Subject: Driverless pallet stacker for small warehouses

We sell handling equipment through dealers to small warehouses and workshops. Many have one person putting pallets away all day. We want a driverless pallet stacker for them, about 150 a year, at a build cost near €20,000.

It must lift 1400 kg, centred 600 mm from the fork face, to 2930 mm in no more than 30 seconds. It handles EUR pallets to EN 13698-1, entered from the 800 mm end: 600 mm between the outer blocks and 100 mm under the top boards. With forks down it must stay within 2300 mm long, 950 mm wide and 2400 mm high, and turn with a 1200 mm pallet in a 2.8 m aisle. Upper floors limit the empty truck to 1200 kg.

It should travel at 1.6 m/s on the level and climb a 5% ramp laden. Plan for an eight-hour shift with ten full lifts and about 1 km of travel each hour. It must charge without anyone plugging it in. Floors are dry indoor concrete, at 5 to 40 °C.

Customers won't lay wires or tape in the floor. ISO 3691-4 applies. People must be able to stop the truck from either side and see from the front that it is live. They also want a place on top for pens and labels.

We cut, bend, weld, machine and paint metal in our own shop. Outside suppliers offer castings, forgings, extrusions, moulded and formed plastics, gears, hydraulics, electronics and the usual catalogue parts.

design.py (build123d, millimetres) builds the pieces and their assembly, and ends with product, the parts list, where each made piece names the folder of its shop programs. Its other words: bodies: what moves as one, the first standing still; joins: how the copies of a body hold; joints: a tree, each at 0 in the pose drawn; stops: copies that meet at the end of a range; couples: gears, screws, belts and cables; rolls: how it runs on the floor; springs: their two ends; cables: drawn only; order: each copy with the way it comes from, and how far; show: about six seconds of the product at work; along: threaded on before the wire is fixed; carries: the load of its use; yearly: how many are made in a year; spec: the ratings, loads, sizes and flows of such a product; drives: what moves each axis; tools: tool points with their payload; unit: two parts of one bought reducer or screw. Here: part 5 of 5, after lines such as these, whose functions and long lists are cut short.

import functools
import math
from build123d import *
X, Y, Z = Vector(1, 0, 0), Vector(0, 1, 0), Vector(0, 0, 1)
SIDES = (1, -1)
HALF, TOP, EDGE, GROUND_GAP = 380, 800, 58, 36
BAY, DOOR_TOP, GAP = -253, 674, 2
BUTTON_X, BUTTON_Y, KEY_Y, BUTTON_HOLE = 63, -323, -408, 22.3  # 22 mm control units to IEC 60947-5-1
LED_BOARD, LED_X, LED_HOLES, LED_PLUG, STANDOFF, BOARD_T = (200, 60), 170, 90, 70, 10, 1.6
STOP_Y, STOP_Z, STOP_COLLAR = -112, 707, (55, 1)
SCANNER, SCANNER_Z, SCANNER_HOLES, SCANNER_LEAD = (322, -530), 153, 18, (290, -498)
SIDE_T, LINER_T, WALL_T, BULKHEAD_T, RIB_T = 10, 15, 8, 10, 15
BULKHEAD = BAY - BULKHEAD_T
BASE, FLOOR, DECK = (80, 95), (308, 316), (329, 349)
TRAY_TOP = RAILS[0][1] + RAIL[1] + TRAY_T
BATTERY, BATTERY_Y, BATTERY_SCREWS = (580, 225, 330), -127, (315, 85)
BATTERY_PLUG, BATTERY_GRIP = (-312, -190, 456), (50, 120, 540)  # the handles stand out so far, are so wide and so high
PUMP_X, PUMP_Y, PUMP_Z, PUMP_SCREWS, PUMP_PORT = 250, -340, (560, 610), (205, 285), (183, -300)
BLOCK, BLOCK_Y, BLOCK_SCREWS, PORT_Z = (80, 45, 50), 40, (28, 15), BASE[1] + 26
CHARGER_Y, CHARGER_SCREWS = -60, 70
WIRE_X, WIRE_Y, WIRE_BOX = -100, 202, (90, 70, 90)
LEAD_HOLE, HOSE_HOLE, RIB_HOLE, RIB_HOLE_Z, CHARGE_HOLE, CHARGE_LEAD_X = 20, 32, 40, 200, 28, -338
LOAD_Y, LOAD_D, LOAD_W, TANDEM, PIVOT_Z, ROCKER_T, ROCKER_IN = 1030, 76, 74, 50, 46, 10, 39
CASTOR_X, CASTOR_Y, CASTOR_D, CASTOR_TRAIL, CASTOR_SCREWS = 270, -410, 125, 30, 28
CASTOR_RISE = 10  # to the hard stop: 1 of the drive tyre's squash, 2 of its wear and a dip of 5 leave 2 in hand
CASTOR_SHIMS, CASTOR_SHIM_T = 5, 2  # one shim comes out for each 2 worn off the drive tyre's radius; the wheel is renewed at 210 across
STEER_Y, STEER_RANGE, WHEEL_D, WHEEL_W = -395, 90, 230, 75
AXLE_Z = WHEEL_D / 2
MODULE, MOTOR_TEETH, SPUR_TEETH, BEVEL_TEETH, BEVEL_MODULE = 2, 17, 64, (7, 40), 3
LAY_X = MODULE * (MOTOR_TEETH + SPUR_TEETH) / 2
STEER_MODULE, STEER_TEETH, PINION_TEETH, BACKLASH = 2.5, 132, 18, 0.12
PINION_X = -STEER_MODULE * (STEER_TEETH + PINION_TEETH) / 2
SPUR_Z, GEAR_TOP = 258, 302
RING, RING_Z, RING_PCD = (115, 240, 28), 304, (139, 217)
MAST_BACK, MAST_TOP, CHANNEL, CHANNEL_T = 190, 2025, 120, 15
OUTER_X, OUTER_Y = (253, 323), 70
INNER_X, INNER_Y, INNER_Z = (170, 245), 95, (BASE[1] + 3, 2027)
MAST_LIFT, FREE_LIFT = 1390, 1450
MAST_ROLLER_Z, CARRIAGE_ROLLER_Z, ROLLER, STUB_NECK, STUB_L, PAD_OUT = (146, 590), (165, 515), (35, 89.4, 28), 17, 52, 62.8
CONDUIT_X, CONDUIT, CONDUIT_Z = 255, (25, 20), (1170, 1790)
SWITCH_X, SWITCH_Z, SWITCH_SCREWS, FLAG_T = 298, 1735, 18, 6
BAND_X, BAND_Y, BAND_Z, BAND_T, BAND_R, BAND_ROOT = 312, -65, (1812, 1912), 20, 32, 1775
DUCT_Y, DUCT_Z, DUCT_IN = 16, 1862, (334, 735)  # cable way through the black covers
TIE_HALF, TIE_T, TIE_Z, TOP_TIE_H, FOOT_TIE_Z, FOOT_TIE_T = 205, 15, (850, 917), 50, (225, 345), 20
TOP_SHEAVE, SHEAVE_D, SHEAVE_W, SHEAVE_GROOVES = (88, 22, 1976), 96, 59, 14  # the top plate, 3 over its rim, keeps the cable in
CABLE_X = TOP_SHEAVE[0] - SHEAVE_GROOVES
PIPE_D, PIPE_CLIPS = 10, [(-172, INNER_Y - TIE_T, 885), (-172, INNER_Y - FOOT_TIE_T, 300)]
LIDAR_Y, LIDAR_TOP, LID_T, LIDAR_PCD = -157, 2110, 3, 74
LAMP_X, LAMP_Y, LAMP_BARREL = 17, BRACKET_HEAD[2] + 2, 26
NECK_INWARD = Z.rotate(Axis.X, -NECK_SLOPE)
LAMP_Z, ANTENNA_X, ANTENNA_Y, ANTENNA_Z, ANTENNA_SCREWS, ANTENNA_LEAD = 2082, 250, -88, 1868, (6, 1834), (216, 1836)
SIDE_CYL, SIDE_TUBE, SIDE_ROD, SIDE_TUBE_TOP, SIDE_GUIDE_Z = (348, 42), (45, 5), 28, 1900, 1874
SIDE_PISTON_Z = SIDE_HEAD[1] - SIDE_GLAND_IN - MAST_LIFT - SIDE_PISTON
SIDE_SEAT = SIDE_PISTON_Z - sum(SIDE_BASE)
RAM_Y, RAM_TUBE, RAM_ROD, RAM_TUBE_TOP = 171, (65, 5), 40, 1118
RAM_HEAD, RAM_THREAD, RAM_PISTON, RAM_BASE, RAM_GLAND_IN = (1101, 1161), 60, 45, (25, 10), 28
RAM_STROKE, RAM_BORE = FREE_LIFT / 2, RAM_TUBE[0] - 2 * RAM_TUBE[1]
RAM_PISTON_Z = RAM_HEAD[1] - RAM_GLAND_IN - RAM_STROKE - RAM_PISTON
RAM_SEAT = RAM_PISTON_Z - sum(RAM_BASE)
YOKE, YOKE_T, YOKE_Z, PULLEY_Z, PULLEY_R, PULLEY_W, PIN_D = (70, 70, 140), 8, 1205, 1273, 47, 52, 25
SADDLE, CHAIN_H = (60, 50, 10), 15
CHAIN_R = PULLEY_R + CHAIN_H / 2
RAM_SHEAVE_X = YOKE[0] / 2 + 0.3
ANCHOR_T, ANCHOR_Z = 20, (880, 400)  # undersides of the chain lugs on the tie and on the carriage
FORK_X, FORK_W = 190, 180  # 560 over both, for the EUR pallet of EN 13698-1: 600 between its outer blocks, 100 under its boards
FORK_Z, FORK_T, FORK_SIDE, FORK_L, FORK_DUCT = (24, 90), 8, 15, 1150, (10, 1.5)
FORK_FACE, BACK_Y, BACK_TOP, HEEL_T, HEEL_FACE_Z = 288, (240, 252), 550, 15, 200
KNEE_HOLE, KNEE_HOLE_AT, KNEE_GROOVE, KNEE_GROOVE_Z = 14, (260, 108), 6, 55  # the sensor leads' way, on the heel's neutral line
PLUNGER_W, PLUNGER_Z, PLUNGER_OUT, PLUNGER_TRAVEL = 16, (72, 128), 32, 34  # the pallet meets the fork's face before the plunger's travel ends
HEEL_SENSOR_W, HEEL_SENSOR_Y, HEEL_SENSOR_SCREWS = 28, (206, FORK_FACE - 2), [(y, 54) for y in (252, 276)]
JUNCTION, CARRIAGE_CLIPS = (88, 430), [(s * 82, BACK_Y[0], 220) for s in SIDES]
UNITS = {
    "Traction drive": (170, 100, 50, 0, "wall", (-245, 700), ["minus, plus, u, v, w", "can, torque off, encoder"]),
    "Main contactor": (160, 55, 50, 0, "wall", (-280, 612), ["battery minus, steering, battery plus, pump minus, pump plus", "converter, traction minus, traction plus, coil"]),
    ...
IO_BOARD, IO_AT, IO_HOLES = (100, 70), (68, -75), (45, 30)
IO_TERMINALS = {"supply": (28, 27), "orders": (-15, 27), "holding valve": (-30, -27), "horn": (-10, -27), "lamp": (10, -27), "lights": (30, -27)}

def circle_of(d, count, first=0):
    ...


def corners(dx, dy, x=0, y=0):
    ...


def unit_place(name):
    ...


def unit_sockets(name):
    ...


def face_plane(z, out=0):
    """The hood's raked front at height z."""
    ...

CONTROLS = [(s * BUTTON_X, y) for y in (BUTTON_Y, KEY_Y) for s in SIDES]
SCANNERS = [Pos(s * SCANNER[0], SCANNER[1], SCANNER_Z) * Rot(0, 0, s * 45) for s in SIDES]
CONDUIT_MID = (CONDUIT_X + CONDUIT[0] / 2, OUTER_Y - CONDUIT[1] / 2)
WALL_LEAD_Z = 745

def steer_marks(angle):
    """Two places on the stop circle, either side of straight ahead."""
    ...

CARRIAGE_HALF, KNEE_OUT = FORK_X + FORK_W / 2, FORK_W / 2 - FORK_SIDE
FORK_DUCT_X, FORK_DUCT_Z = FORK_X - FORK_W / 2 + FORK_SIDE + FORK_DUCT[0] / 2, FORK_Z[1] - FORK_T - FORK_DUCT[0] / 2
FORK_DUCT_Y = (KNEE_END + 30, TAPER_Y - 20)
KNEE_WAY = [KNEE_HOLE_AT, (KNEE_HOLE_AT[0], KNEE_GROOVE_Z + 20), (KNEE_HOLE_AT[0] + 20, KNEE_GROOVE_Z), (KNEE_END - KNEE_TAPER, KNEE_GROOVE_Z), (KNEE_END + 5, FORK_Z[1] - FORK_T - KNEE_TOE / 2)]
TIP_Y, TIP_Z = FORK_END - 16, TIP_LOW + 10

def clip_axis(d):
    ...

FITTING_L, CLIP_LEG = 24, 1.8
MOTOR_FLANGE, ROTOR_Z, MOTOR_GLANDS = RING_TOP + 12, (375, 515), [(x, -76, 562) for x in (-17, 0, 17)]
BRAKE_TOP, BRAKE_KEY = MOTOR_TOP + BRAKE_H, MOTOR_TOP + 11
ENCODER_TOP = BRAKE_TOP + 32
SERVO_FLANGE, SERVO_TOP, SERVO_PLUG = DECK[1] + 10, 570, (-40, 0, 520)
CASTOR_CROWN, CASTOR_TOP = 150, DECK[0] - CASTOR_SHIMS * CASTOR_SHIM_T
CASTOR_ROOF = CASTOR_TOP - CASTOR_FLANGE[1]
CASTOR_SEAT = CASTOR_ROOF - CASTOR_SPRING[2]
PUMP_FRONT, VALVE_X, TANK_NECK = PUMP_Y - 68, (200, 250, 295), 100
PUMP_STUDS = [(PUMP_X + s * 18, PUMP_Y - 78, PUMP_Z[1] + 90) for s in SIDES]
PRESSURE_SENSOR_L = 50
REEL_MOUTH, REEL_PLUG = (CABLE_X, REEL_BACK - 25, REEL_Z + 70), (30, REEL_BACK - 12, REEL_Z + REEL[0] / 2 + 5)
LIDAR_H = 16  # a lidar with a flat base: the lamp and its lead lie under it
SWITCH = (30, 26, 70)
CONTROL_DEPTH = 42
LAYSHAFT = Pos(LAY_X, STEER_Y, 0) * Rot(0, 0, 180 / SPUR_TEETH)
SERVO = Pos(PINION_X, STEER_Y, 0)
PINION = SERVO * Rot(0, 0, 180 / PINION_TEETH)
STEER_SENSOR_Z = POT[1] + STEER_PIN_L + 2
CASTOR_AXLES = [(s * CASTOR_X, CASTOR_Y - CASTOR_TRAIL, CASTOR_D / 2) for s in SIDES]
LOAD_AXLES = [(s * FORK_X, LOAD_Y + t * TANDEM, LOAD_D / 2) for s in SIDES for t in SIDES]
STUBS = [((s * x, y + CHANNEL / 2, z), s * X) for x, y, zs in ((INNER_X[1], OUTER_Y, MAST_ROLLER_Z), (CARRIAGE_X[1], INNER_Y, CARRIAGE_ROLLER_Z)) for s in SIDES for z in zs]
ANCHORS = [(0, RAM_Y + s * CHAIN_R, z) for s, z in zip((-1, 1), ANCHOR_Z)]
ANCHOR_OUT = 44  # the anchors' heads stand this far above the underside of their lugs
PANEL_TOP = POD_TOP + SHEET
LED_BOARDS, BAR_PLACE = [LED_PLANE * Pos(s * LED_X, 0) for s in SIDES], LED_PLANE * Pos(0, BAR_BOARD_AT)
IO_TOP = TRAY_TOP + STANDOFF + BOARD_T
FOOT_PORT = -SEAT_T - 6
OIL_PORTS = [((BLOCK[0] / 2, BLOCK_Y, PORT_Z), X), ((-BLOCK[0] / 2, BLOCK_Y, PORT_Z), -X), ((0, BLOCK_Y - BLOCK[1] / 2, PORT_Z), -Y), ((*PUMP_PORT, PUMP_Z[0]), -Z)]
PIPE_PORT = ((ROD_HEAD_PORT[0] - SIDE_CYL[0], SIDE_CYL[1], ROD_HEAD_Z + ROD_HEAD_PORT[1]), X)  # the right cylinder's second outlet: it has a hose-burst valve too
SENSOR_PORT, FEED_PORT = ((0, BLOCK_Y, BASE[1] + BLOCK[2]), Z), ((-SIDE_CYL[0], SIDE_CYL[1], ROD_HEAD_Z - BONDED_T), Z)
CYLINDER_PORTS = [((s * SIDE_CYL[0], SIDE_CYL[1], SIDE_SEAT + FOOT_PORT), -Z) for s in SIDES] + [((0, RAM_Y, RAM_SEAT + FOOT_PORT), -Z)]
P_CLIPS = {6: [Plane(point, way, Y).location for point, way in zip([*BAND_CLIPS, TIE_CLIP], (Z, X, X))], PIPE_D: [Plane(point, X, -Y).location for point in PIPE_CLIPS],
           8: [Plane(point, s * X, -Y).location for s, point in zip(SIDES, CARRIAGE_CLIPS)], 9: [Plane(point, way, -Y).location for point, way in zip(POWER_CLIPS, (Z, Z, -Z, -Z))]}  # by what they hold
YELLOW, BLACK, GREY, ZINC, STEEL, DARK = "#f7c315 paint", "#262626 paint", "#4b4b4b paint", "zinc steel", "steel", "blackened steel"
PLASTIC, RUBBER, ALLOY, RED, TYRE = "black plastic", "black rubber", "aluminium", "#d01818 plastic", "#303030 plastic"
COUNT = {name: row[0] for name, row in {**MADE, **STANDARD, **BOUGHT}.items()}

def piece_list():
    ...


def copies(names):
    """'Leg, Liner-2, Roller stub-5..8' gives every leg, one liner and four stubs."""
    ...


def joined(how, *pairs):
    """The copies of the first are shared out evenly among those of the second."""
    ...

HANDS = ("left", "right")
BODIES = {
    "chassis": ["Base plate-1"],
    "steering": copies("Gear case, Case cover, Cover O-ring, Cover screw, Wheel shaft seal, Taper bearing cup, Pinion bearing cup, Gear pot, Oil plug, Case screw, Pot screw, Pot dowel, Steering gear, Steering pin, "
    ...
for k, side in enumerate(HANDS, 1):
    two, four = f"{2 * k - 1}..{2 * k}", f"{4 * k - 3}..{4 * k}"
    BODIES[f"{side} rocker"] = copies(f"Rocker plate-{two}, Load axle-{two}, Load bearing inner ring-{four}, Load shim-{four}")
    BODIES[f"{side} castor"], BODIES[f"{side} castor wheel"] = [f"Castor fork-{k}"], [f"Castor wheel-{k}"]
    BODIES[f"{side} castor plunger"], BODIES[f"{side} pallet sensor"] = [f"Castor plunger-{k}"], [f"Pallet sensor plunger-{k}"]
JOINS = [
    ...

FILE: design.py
    *joined("press", ("Duct grommet-1..2", "Fork duct"), ("Duct grommet-3..4", "Fork duct"),
            ("Keeper pin", "Pulley yoke"), ("Hood pin", "Drive deck"), ("Steering stop", "Drive deck"), ("Pot dowel", "Gear pot"), ("Steering pin", "Steering gear"), ("Thrust pad", "Roller stub"),
            ("Load axle-1..2", "Rocker plate-1"), ("Load axle-1..2", "Rocker plate-2"), ("Load axle-3..4", "Rocker plate-3"), ("Load axle-3..4", "Rocker plate-4"), ("Load bearing outer ring", "Load wheel"),
            ("Wheel shaft seal", "Gear case"), ("Pulley pin", "Pulley yoke"), ("Rocker pin", "Wheel cheek-1, Wheel cheek-4"), ("Pulley bush", "Chain pulley"), ("Side wiper", "Side gland"), ("Centre wiper", "Centre gland")),
    *joined("press", ("Power unit tank", "Power unit")),  # sold pushed over its spigot's O-ring, and held by a band clamp
    *joined("clamp", ("Cylinder clamp", "Centre cylinder tube")),
    # The hood's fittings are bonded with methacrylate adhesive, the lens with polyurethane.
    *joined("glue", ("Hood bracket", "Hood"), ("Hood foot", "Hood"), ("Bonded pillar", "Hood"), ("Light lens", "Hood"), ("Light guide", "Light lens")),
    # The back clips of the latches are sold with them, and draw them against the sheet
    *joined("snap", ("Door latch bolt", "Door latch"), ("Rocker circlip", "Rocker pin"), ("Motor circlip", "Traction motor rotor"),
            ("Steering circlip", "Steering servo output"), ("Cylinder circlip", "Side cylinder base, Centre cylinder base"), ("Pulley circlip", "Pulley pin"), ("Roller circlip", "Roller stub")),
]


def joint(name, kind, on, moves, place, axis, **more):
    return {"name": name, "type": kind, "on": on, "moves": moves, "at": list(place), "axis": list(axis), **more}


def idler(body, on, place, axis=X):
    return joint(body, "hinge", on, body, place, axis)


JOINTS = [
    joint("steer", "hinge", "chassis", "steering", (0, STEER_Y, RING_Z), Z, range=[-STEER_RANGE, STEER_RANGE]),
    joint("traction", "hinge", "steering", "drive wheel", (0, STEER_Y, AXLE_Z), -X),
    joint("mast lift", "slide", "chassis", "inner mast", (0, OUTER_Y + CHANNEL / 2, INNER_Z[0]), Z, range=[0, MAST_LIFT], after={"ram": RAM_STROKE}),
    joint("ram", "slide", "inner mast", "ram", (0, RAM_Y, RAM_HEAD[1]), Z, range=[0, RAM_STROKE]),
    joint("fork lift", "slide", "inner mast", "carriage", (0, INNER_Y + CHANNEL / 2, CARRIAGE_ROLLER_Z[0]), Z, range=[0, FREE_LIFT]),
    idler("bevel shaft", "steering", (LAY_X, STEER_Y, SPUR_Z), Z), idler("traction rotor", "steering", (0, STEER_Y, SPUR_Z), Z), idler("steering pinion", "chassis", (PINION_X, STEER_Y, GEAR_TOP), Z),
    idler("chain pulley", "ram", (0, RAM_Y, PULLEY_Z)), idler("ram sheave", "ram", (RAM_SHEAVE_X, RAM_Y, PULLEY_Z)), idler("top sheave", "inner mast", TOP_SHEAVE),
    *[idler(f"mast roller {k + 1}", "inner mast" if k < 4 else "carriage", Vector(point) + way * (STUB_NECK + ROLLER[2] / 2)) for k, (point, way) in enumerate(STUBS)],
    # The rockers have no stops: the floor sets them, and the range is what an uneven floor asks
    *[joint(f"{side} rocker", "hinge", "chassis", f"{side} rocker", (s * FORK_X, LOAD_Y, PIVOT_Z), X, range=[-3, 3], holds_by="load") for s, side in zip(SIDES, HANDS)],
    *[idler(f"load wheel {k + 1}", f"{HANDS[k // 2]} rocker", point, -X) for k, point in enumerate(LOAD_AXLES)],
    *[joint(f"{side} pallet sensor", "slide", "carriage", f"{side} pallet sensor", (s * (CARRIAGE_HALF + HEEL_SENSOR_W / 2), HEEL_SENSOR_Y[1], sum(PLUNGER_Z) / 2), -Y, range=[0, PLUNGER_TRAVEL], holds_by="load")
      for s, side in zip(SIDES, HANDS)],
    *[joint(f"{side} castor rise", "slide", "chassis", f"{side} castor plunger", (s * CASTOR_X, CASTOR_Y, CASTOR_SEAT), Z, range=[0, CASTOR_RISE]) for s, side in zip(SIDES, HANDS)],
    *[idler(f"{side} castor", f"{side} castor plunger", (s * CASTOR_X, CASTOR_Y, CASTOR_CROWN), Z) for s, side in zip(SIDES, HANDS)],
    *[idler(f"{side} castor wheel", f"{side} castor", point, -X) for point, side in zip(CASTOR_AXLES, HANDS)],
]


# ---------------------------------------------------------------- chain, hoses and cables

def lead(d, *way, finish=RUBBER, bend=4):
    """A run through the points, its corners rounded to so many diameters as bend says; a name changes the body that carries the points after it."""
    body, points = "chassis", []
    for item in way:
        if isinstance(item, str):
            body = item
        else:
            points.append((body, Vector(item)))
    legs = [b - a for (_, a), (_, b) in zip(points, points[1:])]
    cuts = [0, *[bend * d * math.tan(math.radians(a.get_angle(b)) / 2) for a, b in zip(legs, legs[1:])], 0]
    through = []
    for k, leg in enumerate(legs):
        heading, fit = leg.normalized(), min(1, leg.length / max(cuts[k] + cuts[k + 1], 1e-6))
        for (body, point), shift in ((points[k], cuts[k] * fit), (points[k + 1], -cuts[k + 1] * fit)):
            spot = point + heading * shift
            if not through or (spot - Vector(through[-1][1])).length > 0.5:
                through.append([body, [round(v, 2) for v in spot], [round(v, 4) for v in heading]])
    return {"d": d, "finish": finish, "through": through}


def socket(name, use, out):
    """A unit's socket, and the point that far in front of it."""
    x, y, z = unit_sockets(name)[use]
    return [(unit_place(name) * Pos(x, y, z + 8 + rise)).position for rise in (0, out)]


def riser(name, use, z):
    return socket(name, use, z - TRAY_TOP - UNITS[name][2] - 8)


def wall_plug(name, use, y):
    return socket(name, use, BULKHEAD - UNITS[name][2] - 8 - y)


def terminal(use, z):
    """The valve board's terminals."""
    x, y = IO_AT[0] + IO_TERMINALS[use][0], IO_AT[1] + IO_TERMINALS[use][1]
    return [(x, y, IO_TOP), (x, y, z)]


def through_window(x, z, front):
    return [(x, BAY + 30, z), (x, front, z)]


def over(body, x, y, z, r, first=180):
    """Up the front of a pulley, which it meets at the angle first, and down its back."""
    return [[body, [x, y + u, z + v], [0, v / r, -u / r]] for u, v in (polar(r, a) for a in (first, 135, 90, 45, 0))]


def link(*runs):
    return {**runs[0], "through": [point for run in runs for point in (run["through"] if isinstance(run, dict) else run)]}


LOW, MID, HIGH, PEAK = 756, 762, 768, 774  # heights at which the signal cables cross the bay
LOOP_Z = 720  # the middle one of the traction motor's three loops
SAFETY, CONTACTOR = "Safety controller", "Main contactor"
HOSE_D, CORE_35, CORE_25 = 13, 11, 9  # single cores of 35 and 25 mm2


def hose(*way):
    """2SC DN 6 to EN 857, 400 bar; it bends to 75 at least."""
    return lead(HOSE_D, *way, bend=6)


def on_tray(first, second, z):
    return lead(5, *riser(*first, z), *riser(*second, z)[::-1])


def on_wall(d, first, second, y):
    return lead(d, *wall_plug(*first, y), *wall_plug(*second, y)[::-1], finish="red rubber" if "plus" in second[1] else RUBBER, bend=3.2)


def pump_supply(pole, k):
    """Along the bulkhead in two clips, and out to the pump drive beside the brake."""
    (first, last), out, back = HELD[CORE_25][2 * k:2 * k + 2], wall_plug(CONTACTOR, f"pump {pole}", -368 + 14 * k), wall_plug("Pump drive", pole, -346)
    x = back[0].X + 30
    return lead(CORE_25, *out, (-172, out[1].Y, first.Z), (-172, first.Y, first.Z), (x, last.Y, last.Z), (x, back[1].Y, last.Z), *back[::-1], finish="red rubber" if k else RUBBER, bend=3.2)


def charge_lead(d, dx, dy, finish=RUBBER):
    return lead(d, (dx - 40, CHARGER_Y + dy, BASE[0]), (dx - 40, CHARGER_Y + dy, RIB_HOLE_Z + dx), (-270, CHARGER_Y + dy, RIB_HOLE_Z + dx), (CHARGE_LEAD_X + dx, BATTERY_Y + dy, RIB_HOLE_Z + dy + 2 * dx),
                (CHARGE_LEAD_X + dx, BATTERY_Y + dy, PLUG_Z - 20), finish=finish)


def to_wall(first, x, z, second, y, drop=None):
    """From the tray through the window at x and z, perhaps down to drop, and across in front of the units at y."""
    plug = wall_plug(*second, y)[::-1]
    way = [*through_window(x, z, BULKHEAD - 27), (x, BULKHEAD - 27, drop), (x - 45, y, drop)] if drop else through_window(x, z, y)
    return lead(5, *riser(*first, z), *way, *[(plug[0].X, y, drop or z)] * (abs(plug[0].X - x) > 40), *plug)


def mast_duct(s, y, x, rise=0):
    """From the band through its leg, down the black cover and into the bay."""
    z = DUCT_Z + rise
    return [(s * (BAND_X - 50), y, z), (s * (BAND_X - 50), DUCT_Y, z), (s * x, DUCT_Y, z), (s * x, DUCT_Y, DUCT_IN[1] + 14), (s * x, -40, DUCT_IN[1] + 14)]


def down_neck(x, y, rise):
    """Down the lidar bracket, past its upper screw and through the band."""
    return [(x / 2, LIDAR_Y + 8, 2050), (x, y - 15, 1990), (x, y, 1930), (x, y, DUCT_Z + 20), (x / 3, y, DUCT_Z + rise), (x / 3, BAND_Y + BAND_T + 22, DUCT_Z + rise),
            *mast_duct(-1, BAND_Y + BAND_T + 22, DUCT_IN[0] + 1 + rise, rise)]


def scanner_lead(s, side):
    back, (x, y) = (SCANNERS[s < 0] * Pos(0, 25, 14)).position, SCANNER_LEAD
    return lead(5, back, (s * x, y, back.Z), (s * x, y, 690), (s * 143, -470, MID), (s * 143, BAY + 30, MID), *riser(SAFETY, f"{side} scanner", MID)[::-1])


def switch_lead(s, side):
    (x, y), up = CONDUIT_MID, BAND_X - BAND_T - 4
    return lead(4, (s * up, y, SWITCH_Z + SWITCH[2] / 2 - 2), (s * up, y, CONDUIT_Z[1] + 18), (s * (x - 6), y, CONDUIT_Z[1] + 18), (s * (x - 6), y, CONDUIT_Z[0] - 40), (s * x, y, WALL_LEAD_Z + 4),
                (s * x, -20, WALL_LEAD_Z + 4), (s * 225, -30, LOW), *riser(SAFETY, f"{side} mast switch", LOW)[::-1])


def stop_lead(s, side):
    return lead(5, (s * (HALF + STOP_COLLAR[1] - CONTROL_DEPTH), STOP_Y, STOP_Z), (s * 295, STOP_Y, STOP_Z), (s * 295, STOP_Y, MID), *riser(SAFETY, f"{side} stop", MID)[::-1])


def steering_switch_lead(s, side):
    x, y = steer_marks(STEER_RANGE)[s < 0]
    return lead(4, (x, y, STEER_SENSOR_Z + 50), (x, y, 470), (s * 85, -285, 540), (s * 85, -285, 590), (s * 12, -285, 640), *through_window(s * 12, HIGH, -285)[::-1],
                *riser(SAFETY, f"{side} steering switch", HIGH)[::-1])


def up_rear_wall(s, use):
    x, z = s * CONDUIT_MID[0], WALL_LEAD_Z - 3.5
    return [(s * 130, WALL_T + 4, 230), (x, WALL_T + 4, 500), (x, 30, z - 60), (x, 30, z), (x, -25, z), (s * 200, -20, MID), *riser(SAFETY, use, MID)[::-1]]


def fork_leads(s):
    """From the junction box through a clip on the carriage's back and into the heel: along groove and duct to the tip, and across to the pallet sensor."""
    x, z, held = JUNCTION[0] + s * 25, JUNCTION[1] - 33, HELD[8][s < 0]
    (hole_y, hole_z), groove = KNEE_HOLE_AT, s * (FORK_X - KNEE_OUT + KNEE_GROOVE / 2)
    down = lambda shift, end: [(x + 3 * shift, held.Y, z), (x + 3 * shift, held.Y, 360 + 15 * s - shift), (held.X + shift, held.Y, 335 - shift), (held.X + shift, held.Y, end), (held.X + shift, hole_y, end)]
    return [lead(4, "carriage", *down(-2 * s, hole_z - 0.5), (groove, hole_y, hole_z - 0.5), *[(groove, *spot) for spot in KNEE_WAY[1:]], (s * FORK_DUCT_X, FORK_DUCT_Y[0] - 5, FORK_DUCT_Z),
                 (s * FORK_DUCT_X, FORK_DUCT_Y[1] + 10, FORK_DUCT_Z), (s * FORK_X, TIP_Y - 60, TIP_Z), (s * FORK_X, TIP_Y - 40, TIP_Z), bend=3),
            lead(4, "carriage", *down(2 * s, hole_z + 4), (s * CARRIAGE_HALF, hole_y, hole_z + 4), bend=3)]


def on_board(place, x, out):
    """An LED board's plug, and the point that far behind it."""
    return [(place * Pos(x, 0, -z)).position for z in (0, out)]


PLUG_X, PLUG_Y, PLUG_Z = BATTERY_PLUG
SHEAVE_R, RAM_CABLE_X = SHEAVE_D / 2 - 8 + 3.2, RAM_SHEAVE_X + SHEAVE_W / 2 + SHEAVE_GROOVES
HOSE_Z, PIPE_LOW = SIDE_SEAT + FOOT_PORT - FITTING_L, FOOT_TIE_Z[0] - 28
HELD = {d: [(place * Pos(clip_axis(d)[0], 0, clip_axis(d)[1])).position for place in places] for d, places in P_CLIPS.items()}
KEY_LEAD = Vector(*CONTROLS[2], PANEL_TOP - CONTROL_DEPTH) + 5 * X
PIPE_START = Vector(PIPE_PORT[0]) + FITTING_L * X

# Rails and what hangs on them. Cores of 25 and 35 mm2 are drawn one by one; a thinner twin or multi-core lead is one round cable, and fuses inside the bought units are not drawn
# - Battery, 25.6 V: 250 A fuse, then the two-pole main contactor (2 x 35 mm2). Its outlets feed the traction drive (95 A, 200 A peak, 2 x 25 mm2), the pump drive
#   (160 A for 25 s a lift, 2 x 25 mm2) and the steering drive (30 A peak, 2 x 4 mm2); a fused tap ahead of the contacts feeds the converter through the key relay (12 A, 2 x 1.5 mm2).
#   The key switch's first contact holds that relay; turned to off, the computer has 30 s to shut down, and then all is dead. Its second contact tells the safety controller the mode.
#   The charging contacts go to the battery's charge port (100 A, 2 x 25 mm2), and their pilot to its BMS, which closes the port only while the pilot is made and the computer asks.
#   The BMS gives the computer state of charge, current, temperatures and warnings over CAN, through the plug's signal contacts; the computer passes them to the charge gauge.
# - Converter, 24 V 10 A: computer, safety controller, network switch and lidar.
# - Traction drive: motor (3 x 25 mm2), its thermistor and one channel of its encoder. Steering drive: servo and one channel of its encoder. Pump drive: the pump motor's
#   speed (2 x 25 mm2) and the lowering valve's current (to 1 A), so that the forks creep and ramp both ways. All three take orders from the computer over CAN.
# - Safety controller: reads both stop buttons, both scanners, the steering and mast limit switches, the panel, the pressure sensor, and the second channels of the traction
#   and steering encoders, by which it picks the scanners' fields. It gives 24 V and CAN to the lift height encoder and, through the cable reel, to the carriage's junction box.
#   It holds the contactor's coil, the torque-off inputs of all three drives and the brake (1.25 A), and supplies the valve board; a stop button drops them all.
# - Valve board, switched by the computer: holding valve (1 A), horn, warning lamp, the three LED boards. Network switch: computer, the lidar's data, antenna.
CABLES = [
    # leaf chain BL566, drawn as a round cable; it is pinned to its anchors, and hoses and cables are laid, before the covers go on
    link(lead(CHAIN_H, "inner mast", Vector(ANCHORS[0]) + (ANCHOR_OUT + 30) * Z, Vector(ANCHORS[0]) + (ANCHOR_OUT + 60) * Z, finish=DARK), over("ram", 0, RAM_Y, PULLEY_Z, CHAIN_R),
         lead(CHAIN_H, "carriage", Vector(ANCHORS[1]) + (ANCHOR_OUT + 60) * Z, Vector(ANCHORS[1]) + (ANCHOR_OUT + 30) * Z)),
    # draw wire
    lead(1, (WIRE_X, WIRE_Y, BASE[1] + WIRE_BOX[2] + 12), "carriage", (WIRE_X, WIRE_Y, ANCHOR_Z[1] + 6), finish=STEEL),
    # oil
    hose((*PUMP_PORT, PUMP_Z[0] - FITTING_L), (*PUMP_PORT, PORT_Z), (0, -110, PORT_Z), (0, BLOCK_Y - BLOCK[1] / 2 - FITTING_L, PORT_Z)),
    *[hose((s * (BLOCK[0] / 2 + FITTING_L), BLOCK_Y, PORT_Z), (s * SIDE_CYL[0], SIDE_CYL[1], PORT_Z), (s * SIDE_CYL[0], SIDE_CYL[1], HOSE_Z)) for s in SIDES],
    # steel pipe 10 x 1.5 to EN 10305-4, from the rod head down the inner mast to the centre cylinder
    lead(PIPE_D, "inner mast", PIPE_START, (HELD[PIPE_D][0].X, PIPE_START.Y, PIPE_START.Z), *[held + s * 50 * Z for held in HELD[PIPE_D] for s in SIDES][:3], (HELD[PIPE_D][1].X, HELD[PIPE_D][1].Y, PIPE_LOW),
         (0, RAM_Y, PIPE_LOW), (0, RAM_Y, RAM_SEAT + FOOT_PORT - FITTING_L), finish=DARK),
    # power
    lead(CORE_35, (PLUG_X + 2, PLUG_Y - 6, PLUG_Z), (PLUG_X + 2, -350, PLUG_Z), *wall_plug("Main fuse", "in", -350)[::-1], finish="red rubber", bend=3.2),
    on_wall(CORE_35, ("Main fuse", "out"), (CONTACTOR, "battery plus"), -362),
    lead(CORE_35, (PLUG_X - 20, PLUG_Y - 6, PLUG_Z), (PLUG_X - 20, -380, PLUG_Z), *wall_plug(CONTACTOR, "battery minus", -380)[::-1]),

    *[on_wall(CORE_25, (CONTACTOR, f"traction {pole}"), ("Traction drive", pole), -358) for pole in ("minus", "plus")],
    pump_supply("minus", 0), pump_supply("plus", 1),
    on_wall(10, (CONTACTOR, "steering"), ("Steering drive", "supply"), -412),
    lead(7, *wall_plug(CONTACTOR, "converter", -430), (-317, -430, 430), (-250, -430, 430), (-250, -345, 430), (-185, -345, 430), *wall_plug("Key relay", "in", -345)[::-1]),
    lead(7, *wall_plug("Key relay", "out", -330), (-85, -330, 470), (-85, -305, 560), *through_window(-85, PEAK, -305)[::-1], *riser("Converter", "in", PEAK)[::-1]),
    lead(4, *wall_plug("Key relay", "key", -318), (-70, -318, 440), (-70, -300, 560), (-70, -300, 645), (-10, -300, 675), (-10, -300, 752), (KEY_LEAD.X, -365, 752), (KEY_LEAD.X, KEY_Y, 752), KEY_LEAD),
    charge_lead(CORE_25, 0, -5.5), charge_lead(CORE_25, 0, 5.5, "red rubber"), charge_lead(4, 7.5, 0),
    lead(5, (-348, -165, PLUG_Z + 20), (-348, -165, 600), (-325, -165, 680), (-325, -165, LOW - 8), (-60, -150, LOW - 8), *riser("Computer", "battery", LOW - 8)[::-1]),
    on_tray(("Converter", "safety"), (SAFETY, "supply"), MID), on_tray(("Converter", "computer"), ("Computer", "supply"), HIGH), on_tray(("Converter", "network"), ("Network switch", "supply"), LOW),
    lead(5, *riser(SAFETY, "valve board", LOW - 6), *terminal("supply", LOW - 6)[::-1]),
    # motors; the loops over the traction motor take the steering's turn, each at its own height, and leave to the back, where no riser comes
    *[lead(CORE_25, "steering", (x, STEER_Y + y, z), (x, STEER_Y + y, LOOP_Z - 0.7 * x), (0, STEER_Y, LOOP_Z - 0.7 * x), "chassis", (-115, -340, LOOP_Z - 0.7 * x),
           *wall_plug("Traction drive", phase, x - 420)[::-1]) for (x, y, z), phase in zip(MOTOR_GLANDS, "uvw")],
    lead(5, "steering", (-3, STEER_Y, ENCODER_TOP), (-3, STEER_Y, ENCODER_TOP + 28), "chassis", (-45, -340, 668), *wall_plug("Traction drive", "encoder", -362)[::-1]),
    lead(5, "steering", (3, STEER_Y, ENCODER_TOP), (3, STEER_Y, ENCODER_TOP + 42), "chassis", (-45, -300, 682), *through_window(-45, MID, -300)[::-1], *riser(SAFETY, "traction encoder", MID)[::-1]),
    lead(5, "steering", (0, STEER_Y - 44, BRAKE_TOP), (0, STEER_Y - 44, BRAKE_TOP + 86), (0, STEER_Y, BRAKE_TOP + 86), "chassis", (-55, -310, 694), *through_window(-55, MID, -310)[::-1],
         *riser(SAFETY, "brake", MID)[::-1]),
    lead(10, Vector(SERVO_PLUG) + SERVO.position, (-290, STEER_Y, SERVO_PLUG[2]), *wall_plug("Steering drive", "servo", STEER_Y)[::-1]),
    lead(5, (PINION_X, STEER_Y, SERVO_TOP), (PINION_X, STEER_Y, SERVO_TOP + 35), (-95, -290, 630), *through_window(-95, MID, -290)[::-1], *riser(SAFETY, "steering encoder", MID)[::-1]),
    *[lead(CORE_25, *wall_plug("Pump drive", f"motor {pole}", front), (x, front, z), (x, y, z), finish=finish)
      for (x, y, z), pole, front, finish in zip(PUMP_STUDS, ("minus", "plus"), (-470, -456), (RUBBER, "red rubber"))],
    # signals in the housing
    to_wall(("Computer", "traction"), -135, LOW, ("Traction drive", "can"), -345), to_wall((SAFETY, "traction"), -135, HIGH, ("Traction drive", "torque off"), -353),
    to_wall(("Computer", "steering"), -115, LOW, ("Steering drive", "can"), -335, 470), to_wall((SAFETY, "steering"), -105, HIGH, ("Steering drive", "torque off"), -335, 455),
    to_wall(("Computer", "pump"), 65, LOW, ("Pump drive", "can"), -340), to_wall((SAFETY, "pump"), 90, HIGH, ("Pump drive", "torque off"), -340),
    to_wall((SAFETY, "coil"), -125, HIGH, (CONTACTOR, "coil"), -345, 665),
    on_tray(("Computer", "safety"), (SAFETY, "computer"), LOW), on_tray(("Computer", "network"), ("Network switch", "computer"), PEAK),
    lead(5, *riser("Computer", "valve board", LOW), *terminal("orders", LOW)[::-1]),
    *[run(s, side) for run in (steering_switch_lead, scanner_lead, stop_lead, switch_lead) for s, side in zip(SIDES, HANDS)],
    *[lead(4, (x, y, PANEL_TOP - CONTROL_DEPTH), (x, y, 745), *through_window(lane, 745, y + 25)[::-1], (lane, -150, HIGH), *riser(SAFETY, f"panel {k}", HIGH)[::-1])
      for k, ((x, y), lane) in enumerate(zip(CONTROLS, (35, -35, 25)), 1)],
    lead(4, (*CONTROLS[3], PANEL_TOP - CONTROL_DEPTH), (*CONTROLS[3], 750), *through_window(-25, 750, KEY_Y + 25)[::-1], *riser("Computer", "gauge", 750)[::-1]),
    lead(5, (WIRE_X, WIRE_Y - 70, 150), (WIRE_X, WALL_T + 4, 150), *up_rear_wall(-1, "height")),
    lead(4, Vector(SENSOR_PORT[0]) + PRESSURE_SENSOR_L * Z, Vector(SENSOR_PORT[0]) + (PRESSURE_SENSOR_L + 20) * Z, *up_rear_wall(1, "pressure")),
    *[lead(4, *start, (x, -485, 635), (x, -485, sum(PUMP_Z) / 2), (x, PUMP_FRONT - 55, sum(PUMP_Z) / 2))
      for x, start in zip(VALVE_X, (wall_plug("Pump drive", "valve", -485), [*terminal("holding valve", LOW), *through_window(125, LOW, -440), (190, -485, 720)]))],
    lead(4, *terminal("horn", MID), *through_window(105, MID, -360), (145, -360, 720), (145, -360, 560), *wall_plug("Horn", "supply", -325)[::-1]),
    lead(4, *terminal("lights", LOW), *through_window(115, LOW, -470), (LED_X - 40, -535, 670), *on_board(LED_BOARDS[0], LED_PLUG, 28)[::-1]),
    lead(4, *on_board(LED_BOARDS[0], -LED_PLUG, 40), *on_board(LED_BOARDS[1], LED_PLUG, 40)[::-1]),
    lead(4, *on_board(LED_BOARDS[1], -LED_PLUG, 24), *on_board(BAR_PLACE, 0, 24)[::-1]),
    # up the mast
    lead(5, (-6, LIDAR_Y + 8, LIDAR_TOP - LIDAR_H), *down_neck(-12, -84, 3), (-250, -110, PEAK), *riser("Network switch", "lidar", PEAK)[::-1], bend=3),
    lead(4, (1, LIDAR_Y + 8, LIDAR_TOP - LIDAR_H), (1, LIDAR_Y + 8, 2058), *down_neck(12, -82, -1)[1:], (-250, -95, PEAK), *riser("Converter", "lidar", PEAK)[::-1]),
    lead(3, (LAMP_X, LAMP_Y + LAMP_BARREL, LAMP_Z), (LAMP_X, LAMP_Y + LAMP_BARREL + 16, LAMP_Z), *down_neck(14, -88, -4), (-250, -100, HIGH), *terminal("lamp", HIGH)[::-1]),
    lead(3, (ANTENNA_X, ANTENNA_Y, ANTENNA_Z - 16), (ANTENNA_X, ANTENNA_Y, ANTENNA_LEAD[1]), (ANTENNA_LEAD[0], ANTENNA_Y, ANTENNA_LEAD[1]), (ANTENNA_LEAD[0], -28, ANTENNA_LEAD[1]),
         *mast_duct(1, -28, DUCT_IN[0] - 3, -5), (250, -150, HIGH), *riser("Network switch", "antenna", HIGH)[::-1]),
    # to the carriage: over the top sheave to the reel, which pays out the mast's lift; from its slip ring over the ram's sheave, beside the chain
    link(lead(6, *riser(SAFETY, "carriage", PEAK), (270, -90, PEAK), *mast_duct(1, HELD[6][0].Y, DUCT_IN[0] + 2)[::-1], (CABLE_X, HELD[6][0].Y, HELD[6][0].Z), HELD[6][1] + 6 * Z),
         over("inner mast", CABLE_X, *TOP_SHEAVE[1:], SHEAVE_R, 167), lead(6, "inner mast", Vector(REEL_MOUTH) + 40 * Z, REEL_MOUTH)),
    link(lead(6, "inner mast", REEL_PLUG, Vector(REEL_PLUG) + 40 * Z, HELD[6][2] - 200 * Z, HELD[6][2] + 30 * Z),
         over("ram", RAM_CABLE_X, RAM_Y, PULLEY_Z, SHEAVE_R), lead(6, "carriage", (RAM_CABLE_X, RAM_Y + SHEAVE_R, JUNCTION[1] + 70), (RAM_CABLE_X, RAM_Y + SHEAVE_R, JUNCTION[1] + 33))),
    *fork_leads(1), *fork_leads(-1),
]


# ---------------------------------------------------------------- order of assembly

def put(way, names, travel=2600):
    """A step for each piece named; those joined by + go in together."""
    return [{"put": [name] if name[0] == "@" else copies(name.replace(" + ", ", ")), "from": list(way), "travel": travel} for name in names.split(", ")]


def led(path, names):
    """Pieces that go in by several moves, given from their place outward."""
    return [{"put": step["put"], "path": [list(move) for move in path]} for step in put(Z, names)]


def halves(name):
    if name not in COUNT:
        return [f"{side.capitalize()} {name}" for side in HANDS]
    return f"{name}-1..{COUNT[name] // 2}", f"{name}-{COUNT[name] // 2 + 1}..{COUNT[name]}"


def from_sides(names, travel=500):
    """Left copies come from the left, right ones from the right."""
    return [step for name in names.split(", ") for s, half in zip(SIDES, halves(name)) for step in put(s * X, half, travel)]


def out_sideways(move, name):
    return [step for s, half in zip(SIDES, halves(name)) for step in led([move, s * 500 * X], half)]


def group(name, first, *steps):
    return [{"group": name, "steps": [{"put": copies(first.replace(" + ", ", "))}, *[step for run in steps for step in run]]}]


def rocker_steps(k):
    wheels = []
    for n in (2 * k - 1, 2 * k):
        sides = [put(s * X, f"Load bearing outer ring-{b} + Load bearing inner ring-{b}, Load shim-{b}", 100) for s, b in zip(SIDES, (2 * n - 1, 2 * n))]
        wheels += group(f"load wheel {n}", f"Load wheel-{n}", put(X, f"Load axle-{n}", 120), *sides) + put(-X, f"@load wheel {n}", 100)
    s = SIDES[k - 1]
    return [*group(f"rocker {k}", f"Rocker plate-{2 * k - 1}", wheels, put(-X, f"Rocker plate-{2 * k}", 100)), *put(Y, f"@rocker {k}", 300), *put(s * X, f"Rocker pin-{k}", 200),
            *led([-s * 10 * X, 100 * Z], f"Rocker circlip-{k}")]


def cylinder_steps(kind, k, n, *more):
    """n counts the parts that all three cylinders share."""
    name, side = f"{kind.lower()} cylinder {k}", kind == "Side"
    piston_seals = [] if side else put(-Z, "Piston seal, Piston screw seal", 60)
    gland_seals = put(-Z, f"Side gland O-ring-{k}", 50) + put(Z, f"Side rod seal-{k}", 50) if side else []
    air_port = put(-Y, f"Bleed ring-{k}, Bleed screw-{k}", 50) if side else put(-X, "Breather", 50)
    its_rod = "Feed rod" if side and k == 2 else f"{kind} cylinder rod"
    return group(name, f"{kind} cylinder tube-{k}", put(-Z, f"{kind} cylinder base-{k}", 100), put(Z, f"{kind} cylinder head-{k}", 100), air_port,
                 group(f"{name} rod", f"{kind} piston-{k}", piston_seals, put(Z, its_rod, 50), put(-Z, f"Piston screw-{n}", 80)), put(Z, f"@{name} rod"),
                 group(f"{name} gland", f"{kind} gland-{k}", gland_seals, put(Z, f"{kind} wiper-{k}", 50)), put(Z, f"@{name} gland", 200), *more)


def roller_steps(first):
    return [step for s, span in zip(SIDES, (f"{first}..{first + 1}", f"{first + 2}..{first + 3}"))
            for step in put(s * X, f"Mast roller inner ring-{span} + Mast roller-{span}, Roller circlip-{span}, Pad shim-{span}, Thrust pad-{span}", 300)]


CHASSIS_STEPS = [
    {"put": ["Base plate-1"]}, *put(-Z, "Leg, Mast foot", 100), *put(Y, "Wheel cheek", 300), *put(Z, "Rear wall, Leg rib, Liner, Left outer upright, Right outer upright, Mast stay"), *from_sides("Cylinder seat, Cylinder guide"),
    *put(-Y, "Mast band, Battery floor, Bay strut, Bulkhead", 700), *from_sides("side plate"), *put(-Y, "Skirt lug, Deck lug", 400),
    *put(Z, "Deck shim", 100), *group("drive deck", "Drive deck", put(Z, "Hood pin, Steering stop", 100)), *put(Z, "@drive deck, Deck lug screw", 600),
    *led([20 * Z, 900 * X], "Battery runner"), *led([30 * Z, 900 * X], "Runner screw, Runner sleeve"),
    *rocker_steps(1), *rocker_steps(2),
    *put(Y, "Wall grommet, Cable clip-1..2, Cable clip screw-1..2", 30), *put(-Y, "Battery grommet, Window grommet, Power clip, Cable clip screw-8..11", 30), *put(Z, "Floor grommet, Hose grommet", 30), *put(X, "Rib grommet", 30),
    *from_sides("Band grommet", 30),
    *put(-Y, "Traction drive, Main contactor, Main fuse, Steering drive, Horn, Key relay, Bulkhead screw-1..10, Bulkhead screw-13..16", 400), *put(-Z, "Charging contacts, Charging screw", 100),
    *put(Z, "Lift height encoder, Height encoder screw"), *group("oil block", "Oil block", *[put(way, f"Port seal-{k + 3}, Hose fitting-{k}", 50) for k, (_, way) in enumerate(OIL_PORTS[:3], 1)],
                                                                 put(Z, "Port seal-9, Pressure sensor", 50)),
    *led([20 * Y, 200 * Z, 400 * Y], "@oil block"), *led([200 * Z, 400 * Y], "Oil block screw"),
]
DRIVE_STEPS = [
    *group("steering ring", "Steering gear", put(Z, "Steering pin, Slewing bearing inner ring + Slewing bearing outer ring", 100), put(-Z, "Gear screw", 100)), *put(-Z, "@steering ring", 400), *put(Z, "Ring screw", 600),
    *group("traction motor", "Traction motor stator + Traction motor rotor", put(-Z, "Motor O-ring", 100), put(X, "Motor key, Brake key", 120), put(-Z, "Motor pinion, Motor circlip", 100),
           put(Z, "Brake disc + Brake body, Brake screw, Traction encoder, Encoder screw", 200)), *put(Z, "@traction motor", 700), *[step for k, p in enumerate(circle_of(20, 6), 1) for step in led([40 * Z, Vector(*p), 600 * Z], f"Motor screw-{k}")],
    *group("gearbox", "Gear case", put(X, "Wheel shaft seal, Taper bearing cup-1 + Taper bearing cone-1", 200), put(-X, "Wheel shaft", 200), put(X, "Wheel shaft shim-1", 200),
           *[led([s * 12 * Y, 200 * X], f"Crown key-{k}") for k, s in enumerate(SIDES, 1)],
           put(X, "Crown wheel, Shaft spacer, Wheel shaft shim-2, Taper bearing cup-2 + Taper bearing cone-2, End washer, Shaft screw", 200), group("cover", "Case cover", put(-X, "Cover O-ring", 50)), put(X, "@cover, Cover screw, Oil plug-1", 100),
           put(Z, "Bevel pinion, Pinion shim-1, Pinion bearing cup-1 + Pinion bearing cone-1, Bearing spacer, Pinion shim-2, Pinion bearing cup-2 + Pinion bearing cone-2, Gear pot, Case screw, Pot dowel, Pinion shim-3", 200),
           led([5 * Plane(LAYSHAFT).x_dir, 100 * Z], "Spur key"), put(Z, "Spur wheel, Pinion nut", 100), put(X, "Oil plug-2", 50)),
    *put(-Z, "@gearbox, Pot screw", 400), *led([-70 * X, -300 * Z], "Drive wheel, Wheel screw"),
    *group("steering servo", "Steering servo + Steering servo output", put(Plane(PINION).x_dir, "Steering key", 100), put(-Z, "Steering pinion, Steering circlip", 100)), *led([80 * Z, -300 * Y], "@steering servo"),
    *led([35 * Z, -300 * Y], "Servo screw-2, Servo screw-4"), *put(Z, "Servo screw-1, Servo screw-3", 100), *put(Z, "Steering limit switch, Sensor nut-1..2", 600),
    *[step for k in range(CASTOR_SHIMS) for step in put(-Z, f"Castor shim-{2 * k + 1}..{2 * k + 2}", 400)],
    *put(-Z, "Castor column + Castor spring + Castor plunger + Castor fork + Castor wheel", 400), *[step for k, p in enumerate(2 * corners(14, 14), 1) for step in led([-40 * Z, Vector(*p), -400 * Z], f"Castor screw-{k}")],
    *group("power unit", "Power unit + Power unit tank", put(-Z, "Port seal-7, Hose fitting-4", 200)), *put(Z, "@power unit", 600), *out_sideways(40 * Y, "Power unit screw"),
    *put(-Y, "Pump drive, Bulkhead screw-11..12", 400),
]
MAST_STEPS = [
    *[step for k in (1, 2) for step in cylinder_steps("Side", k, k) + put(Z, f"@side cylinder {k}")], *put(Z, "Port seal-10, Rod head", 100), *put(X, "Port seal-8, Hose-burst valve-4", 50),
    *[step for k, s in enumerate(SIDES, 1) for step in led([-40 * Z, s * 200 * X], f"Cylinder circlip-{k}, Port seal-{k}, Hose-burst valve-{k}")],
    *from_sides("mast cover", 200), *put(Y, "Mast cover screw", 30),
    *[step for k, (s, cover) in enumerate(zip(SIDES, halves("cylinder cover")), 1)
      for step in group(f"cylinder cover {k}", cover, put(-Y, f"Cable grommet-{2 * k - 1}", 30), put(-s * X, f"Cable grommet-{2 * k}", 30)) + led([-100 * Y, s * 200 * X], f"@cylinder cover {k}")],
    *put(-Y, "Cylinder cover screw", 30),
    *group("inner mast", "Foot tie", put(Y, "Inner upright, Cylinder shelf", 300), put(-Z, "Shelf gusset", 400), put(-Y, "Middle tie, Top tie, Switch flag", 200), put(Y, "Tie lug, Cable clip-3, Cable clip screw-3", 200), put(Z, "Top plate", 100),
           put(-Y, "Sheave lug, Pipe clip, Cable clip screw-4..5, Cable reel, Reel screw", 200), put(X, "Roller stub-1..2", 100), put(-X, "Roller stub-3..4", 100), roller_steps(1), put(X, "Top sheave, Sheave screw", 400),
           group("mast anchor", "Chain anchor-1", put(-Z, "Anchor nut-2", 100)), led([90 * Z, -200 * Y], "@mast anchor"), led([-50 * Z, -200 * Y], "Anchor nut-1, Anchor lock nut-1"), put(X, "Anchor split pin-1", 50),
           cylinder_steps("Centre", 1, 3, group("yoke", "Pulley yoke", put(-Z, "Yoke saddle", 50)), put(Z, "@yoke", 50), led([40 * Z, 100 * Y], "Yoke screw"), group("chain pulley", "Chain pulley", from_sides("Pulley bush", 50)), put(Y, "@chain pulley", 200),
                          put(-X, "Pulley pin", 200), put(X, "Ram sheave, Pulley circlip, Keeper pin", 100)),
           led([40 * Z, 200 * Y], "@centre cylinder 1"), put(-Z, "Cylinder circlip-3, Port seal-3, Hose-burst valve-3", 400), put(Y, "Cylinder clamp, Clamp screw", 200),
           group("carriage", "Carriage plate", put(-Y, "Carriage cheek, Carriage lug, Wire lug", 300),
                 *[group(f"fork {k}", f"Fork blade-{k}", put(-Z, f"Left fork knee-{k}, Right fork knee-{k}, Left fork flank-{k}, Right fork flank-{k}, Fork tip-{k}, Fork duct-{k}", 600))
                   + put(-Z, f"@fork {k}", 600) for k in (1, 2)],
                 put(Y, "Heel face", 200), from_sides("Guard foot", 200), put(Z, "Guard plate", 300), put(Y, "Guard hoop", 200), put(-Y, "Guard rib", 100), put(X, "Roller stub-5..6", 300), put(-X, "Roller stub-7..8", 300), roller_steps(5),
                 led([-8 * Y, -100 * Z], "Duct grommet-1..2"), led([8 * Y, -100 * Z], "Duct grommet-3..4"),
                 put(Y, "Fork tip sensor", 100), led([-50 * Y, -100 * Z], "Sensor nut-3..4"), put(-Y, "Pallet sensor + Pallet sensor plunger", 200), from_sides("Pallet sensor screw", 200),
                 put(-Y, "Junction box, Junction screw, Carriage clip, Cable clip screw-6..7", 300),
                 group("carriage anchor", "Chain anchor-2", put(-Z, "Anchor nut-4", 100)), led([90 * Z, -200 * Y], "@carriage anchor"), led([-50 * Z, -200 * Y], "Anchor nut-3, Anchor lock nut-2"),
                 put(X, "Anchor split pin-2", 50)),
           put(-Z, "@carriage", 900)),
    *put(Z, "@inner mast"), *put(Z, "Rod screw", 100),
    *[step for k in (1, 2) for step in group(f"conduit {k}", f"Conduit-{k}", put(-Y, f"Conduit clip-{k}", 50)) + put(-Y, f"@conduit {k}", 200)],
    *put(-Y, "Clip screw, Mast limit switch, Switch screw, Lidar bracket, Bracket sleeve, Bracket screw, Antenna bracket, Antenna screw, Warning lamp", 400), *put(-NECK_INWARD, "Neck screw", 50),
    *group("lidar", "Lidar lid", put(-Z, "Navigation lidar body + Navigation lidar window", 100), put(Z, "Lidar screw", 100)), *put(Z, "@lidar, Lid screw, Antenna", 300), *put(-Z, "Antenna nut", 100),
]
COVER_STEPS = [
    *led([-8 * Z, -300 * Y], "Skirt"), *put(-Y, "Skirt screw", 300),
    *[step for k in (1, 2) for step in group(f"scanner {k}", f"Levelling plate-{k}", put(Z, f"Levelling screw-{3 * k - 2}..{3 * k}, Safety scanner-{k}", 50), put(-Z, f"Scanner screw-{2 * k - 1}..{2 * k}", 50))
      + put(-Y, f"@scanner {k}", 200)], *put(Z, "Hold-down screw", 700),
    *group("hood", "Hood", put(Y, "Hood bracket, Hood foot", 400), put(Z, "Control panel, Push button, Mode selector, Charge gauge", 100), put(-Z, "Control nut", 700),
           put(face_plane(0).z_dir, "Light lens, Light guide", 50), put(-face_plane(0).z_dir, "Bonded pillar, LED board, Bar board, LED board screw", 400)), *put(Z, "@hood", 700), *put(Y, "Hood screw", 60),
    *put(X, "Battery", 900), *out_sideways(30 * Z, "Battery screw"),
    *group("electronics", "Electronics tray", put(Z, "Computer, Safety controller, Network switch, Converter, Electronics screw, Board pillar, Valve board, Valve board screw", 100)),
    *put(Z, "@electronics, Tray screw", 200),
    *[step for k, (s, door) in enumerate(zip(SIDES, halves("door")), 1)
      for step in group(f"door {k}", door, put(s * X, f"Door latch-{k}", 50), put(-s * X, f"Door latch bolt-{k}", 50)) + led([12 * Z, s * 100 * X], f"@door {k}")],
    *group("deck", "Deck cover", put(-Z, "Deck well, Well end", 200),
           *[put(s * X, f"Emergency stop collar-{k} + Emergency stop body-{k} + Emergency stop button-{k}", 100) + led([-s * 60 * X, -200 * Z], f"Emergency stop nut-{k}") for k, s in enumerate(SIDES, 1)]),
    *put(Z, "@deck, Deck screw", 200),
]

PAYLOAD, LOAD_CENTRE, OIL_FLOW = 1400, 600, 8.3  # kg, mm, l/min
OIL_BAR, RELIEF_BAR, DESIGN_BAR = 150, 160, 180


def oil_way(start, end):
    return {"of": "hydraulic oil", "bar": DESIGN_BAR, "in": list(start), "out": list(end), "bore": 6}


def in_port(port):
    return Vector(port[0]) + port[1] * (FITTING_L - 3)


def cylinder_drive(name, kind, area):
    return {"joint": name, "by": [f"{kind} cylinder tube-1", f"{kind} cylinder rod-1"], "rated": round(OIL_BAR * area / 10, -2), "peak": round(RELIEF_BAR * area / 10, -2),
            "speed": round(OIL_FLOW * 1e6 / 60 / area), "brake": True}


product = {
    "name": "Autonomous pallet stacker forklift",
    "yearly": 150,
    "pieces": piece_list(),
    "bodies": BODIES,
    "joins": JOINS,
    "joints": JOINTS,
    "stops": [{"joint": "mast lift", "at": 0, "between": ["Side piston-1", "Side cylinder base-1"]}, {"joint": "mast lift", "at": MAST_LIFT, "between": ["Side piston-1", "Side gland-1"]},
              {"joint": "ram", "at": 0, "between": ["Centre piston-1", "Centre cylinder base-1"]}, {"joint": "ram", "at": RAM_STROKE, "between": ["Centre piston-1", "Centre gland-1"]},
              *[{"joint": f"{side} castor rise", "at": end, "between": [f"Castor plunger-{k}", f"Castor column-{k}"]} for k, side in enumerate(HANDS, 1) for end in (0, CASTOR_RISE)],
              *[{"joint": f"{side} pallet sensor", "at": end, "between": [f"Pallet sensor plunger-{k}", f"Pallet sensor-{k}"]} for k, side in enumerate(HANDS, 1) for end in (0, PLUNGER_TRAVEL)]],
    "springs": [{"copy": f"Castor spring-{k}", "from": ["chassis", [s * CASTOR_X, CASTOR_Y, CASTOR_ROOF]], "to": [f"{side} castor plunger", [s * CASTOR_X, CASTOR_Y, CASTOR_SEAT]]}
                for k, (s, side) in enumerate(zip(SIDES, HANDS), 1)],
    "couples": [
        # The bevel gears are bought as a lapped pair, not as a closed reducer, and are set with shims
        {"follows": "bevel shaft", "drive": "traction", "ratio": -BEVEL_TEETH[1] / BEVEL_TEETH[0], "between": ["Bevel pinion-1", "Crown wheel-1"], "unit": True},
        {"follows": "traction rotor", "drive": "bevel shaft", "ratio": -SPUR_TEETH / MOTOR_TEETH, "between": ["Motor pinion-1", "Spur wheel-1"]},
        {"follows": "steering pinion", "drive": "steer", "ratio": -STEER_TEETH / PINION_TEETH, "between": ["Steering pinion-1", "Steering gear-1"]},
        {"follows": "fork lift", "drive": "ram", "ratio": FREE_LIFT / RAM_STROKE, "cable": True},
    ],
    "drives": [
        {"joint": "traction", "by": ["Traction motor stator-1", "Traction motor rotor-1"], "rated": 225, "peak": 380, "speed": 800, "brake": True},
        {"joint": "steer", "by": ["Steering servo-1", "Steering servo output-1"], "rated": 190, "peak": 380, "speed": 60},
        cylinder_drive("mast lift", "Side", 2 * math.pi * SIDE_ROD**2 / 4),
        cylinder_drive("ram", "Centre", math.pi * RAM_BORE**2 / 4),
    ],
    "tools": [{"on": "Fork blade-1", "at": [0, FORK_FACE + LOAD_CENTRE, FORK_Z[1]], "payload_kg": PAYLOAD}],
    "rolls": {"along": [0, 1, 0], "driven_by": "traction",
              "wheels": [["traction", "Drive wheel-1"], *[[f"load wheel {k}", f"Load wheel-{k}"] for k in range(1, 5)], *[[f"{side} castor wheel", f"Castor wheel-{k}"] for k, side in enumerate(HANDS, 1)]]},
    "carries": [{"on": copies("Fork blade"), "newtons": round(PAYLOAD * 9.81, -2)}],
    "cables": CABLES,
    "order": CHASSIS_STEPS + DRIVE_STEPS + MAST_STEPS + COVER_STEPS,
    "show": [{"light": True, "seconds": 0.3}, {"move": {"steer": 45}, "seconds": 0.6}, {"move": {"steer": 0}, "seconds": 0.6}, {"move": {"traction": 300}, "seconds": 1.2},
             {"move": {"ram": RAM_STROKE}, "seconds": 1.5}, {"move": {"mast lift": MAST_LIFT}, "seconds": 1.5}, {"move": {"mast lift": 0}, "seconds": 1}, {"move": {"ram": 40}, "seconds": 1},
             {"move": {"traction": 0}, "seconds": 1}],
    "spec": {"grams": 900000, "volts": 24, "run_hours": 8, "loads": [{"in": tube, "bar": DESIGN_BAR} for tube in copies("Centre cylinder tube, Side cylinder tube")],
             "flows": [*[oil_way(in_port(OIL_PORTS[2]), in_port(OIL_PORTS[k])) for k in (0, 1)], oil_way(in_port(PIPE_PORT), in_port(CYLINDER_PORTS[1])),
                       *[oil_way(in_port(port), (*port[0][:2], z - 1.5)) for port, z in zip(CYLINDER_PORTS, (SIDE_PISTON_Z, SIDE_PISTON_Z, RAM_PISTON_Z))]]},
}
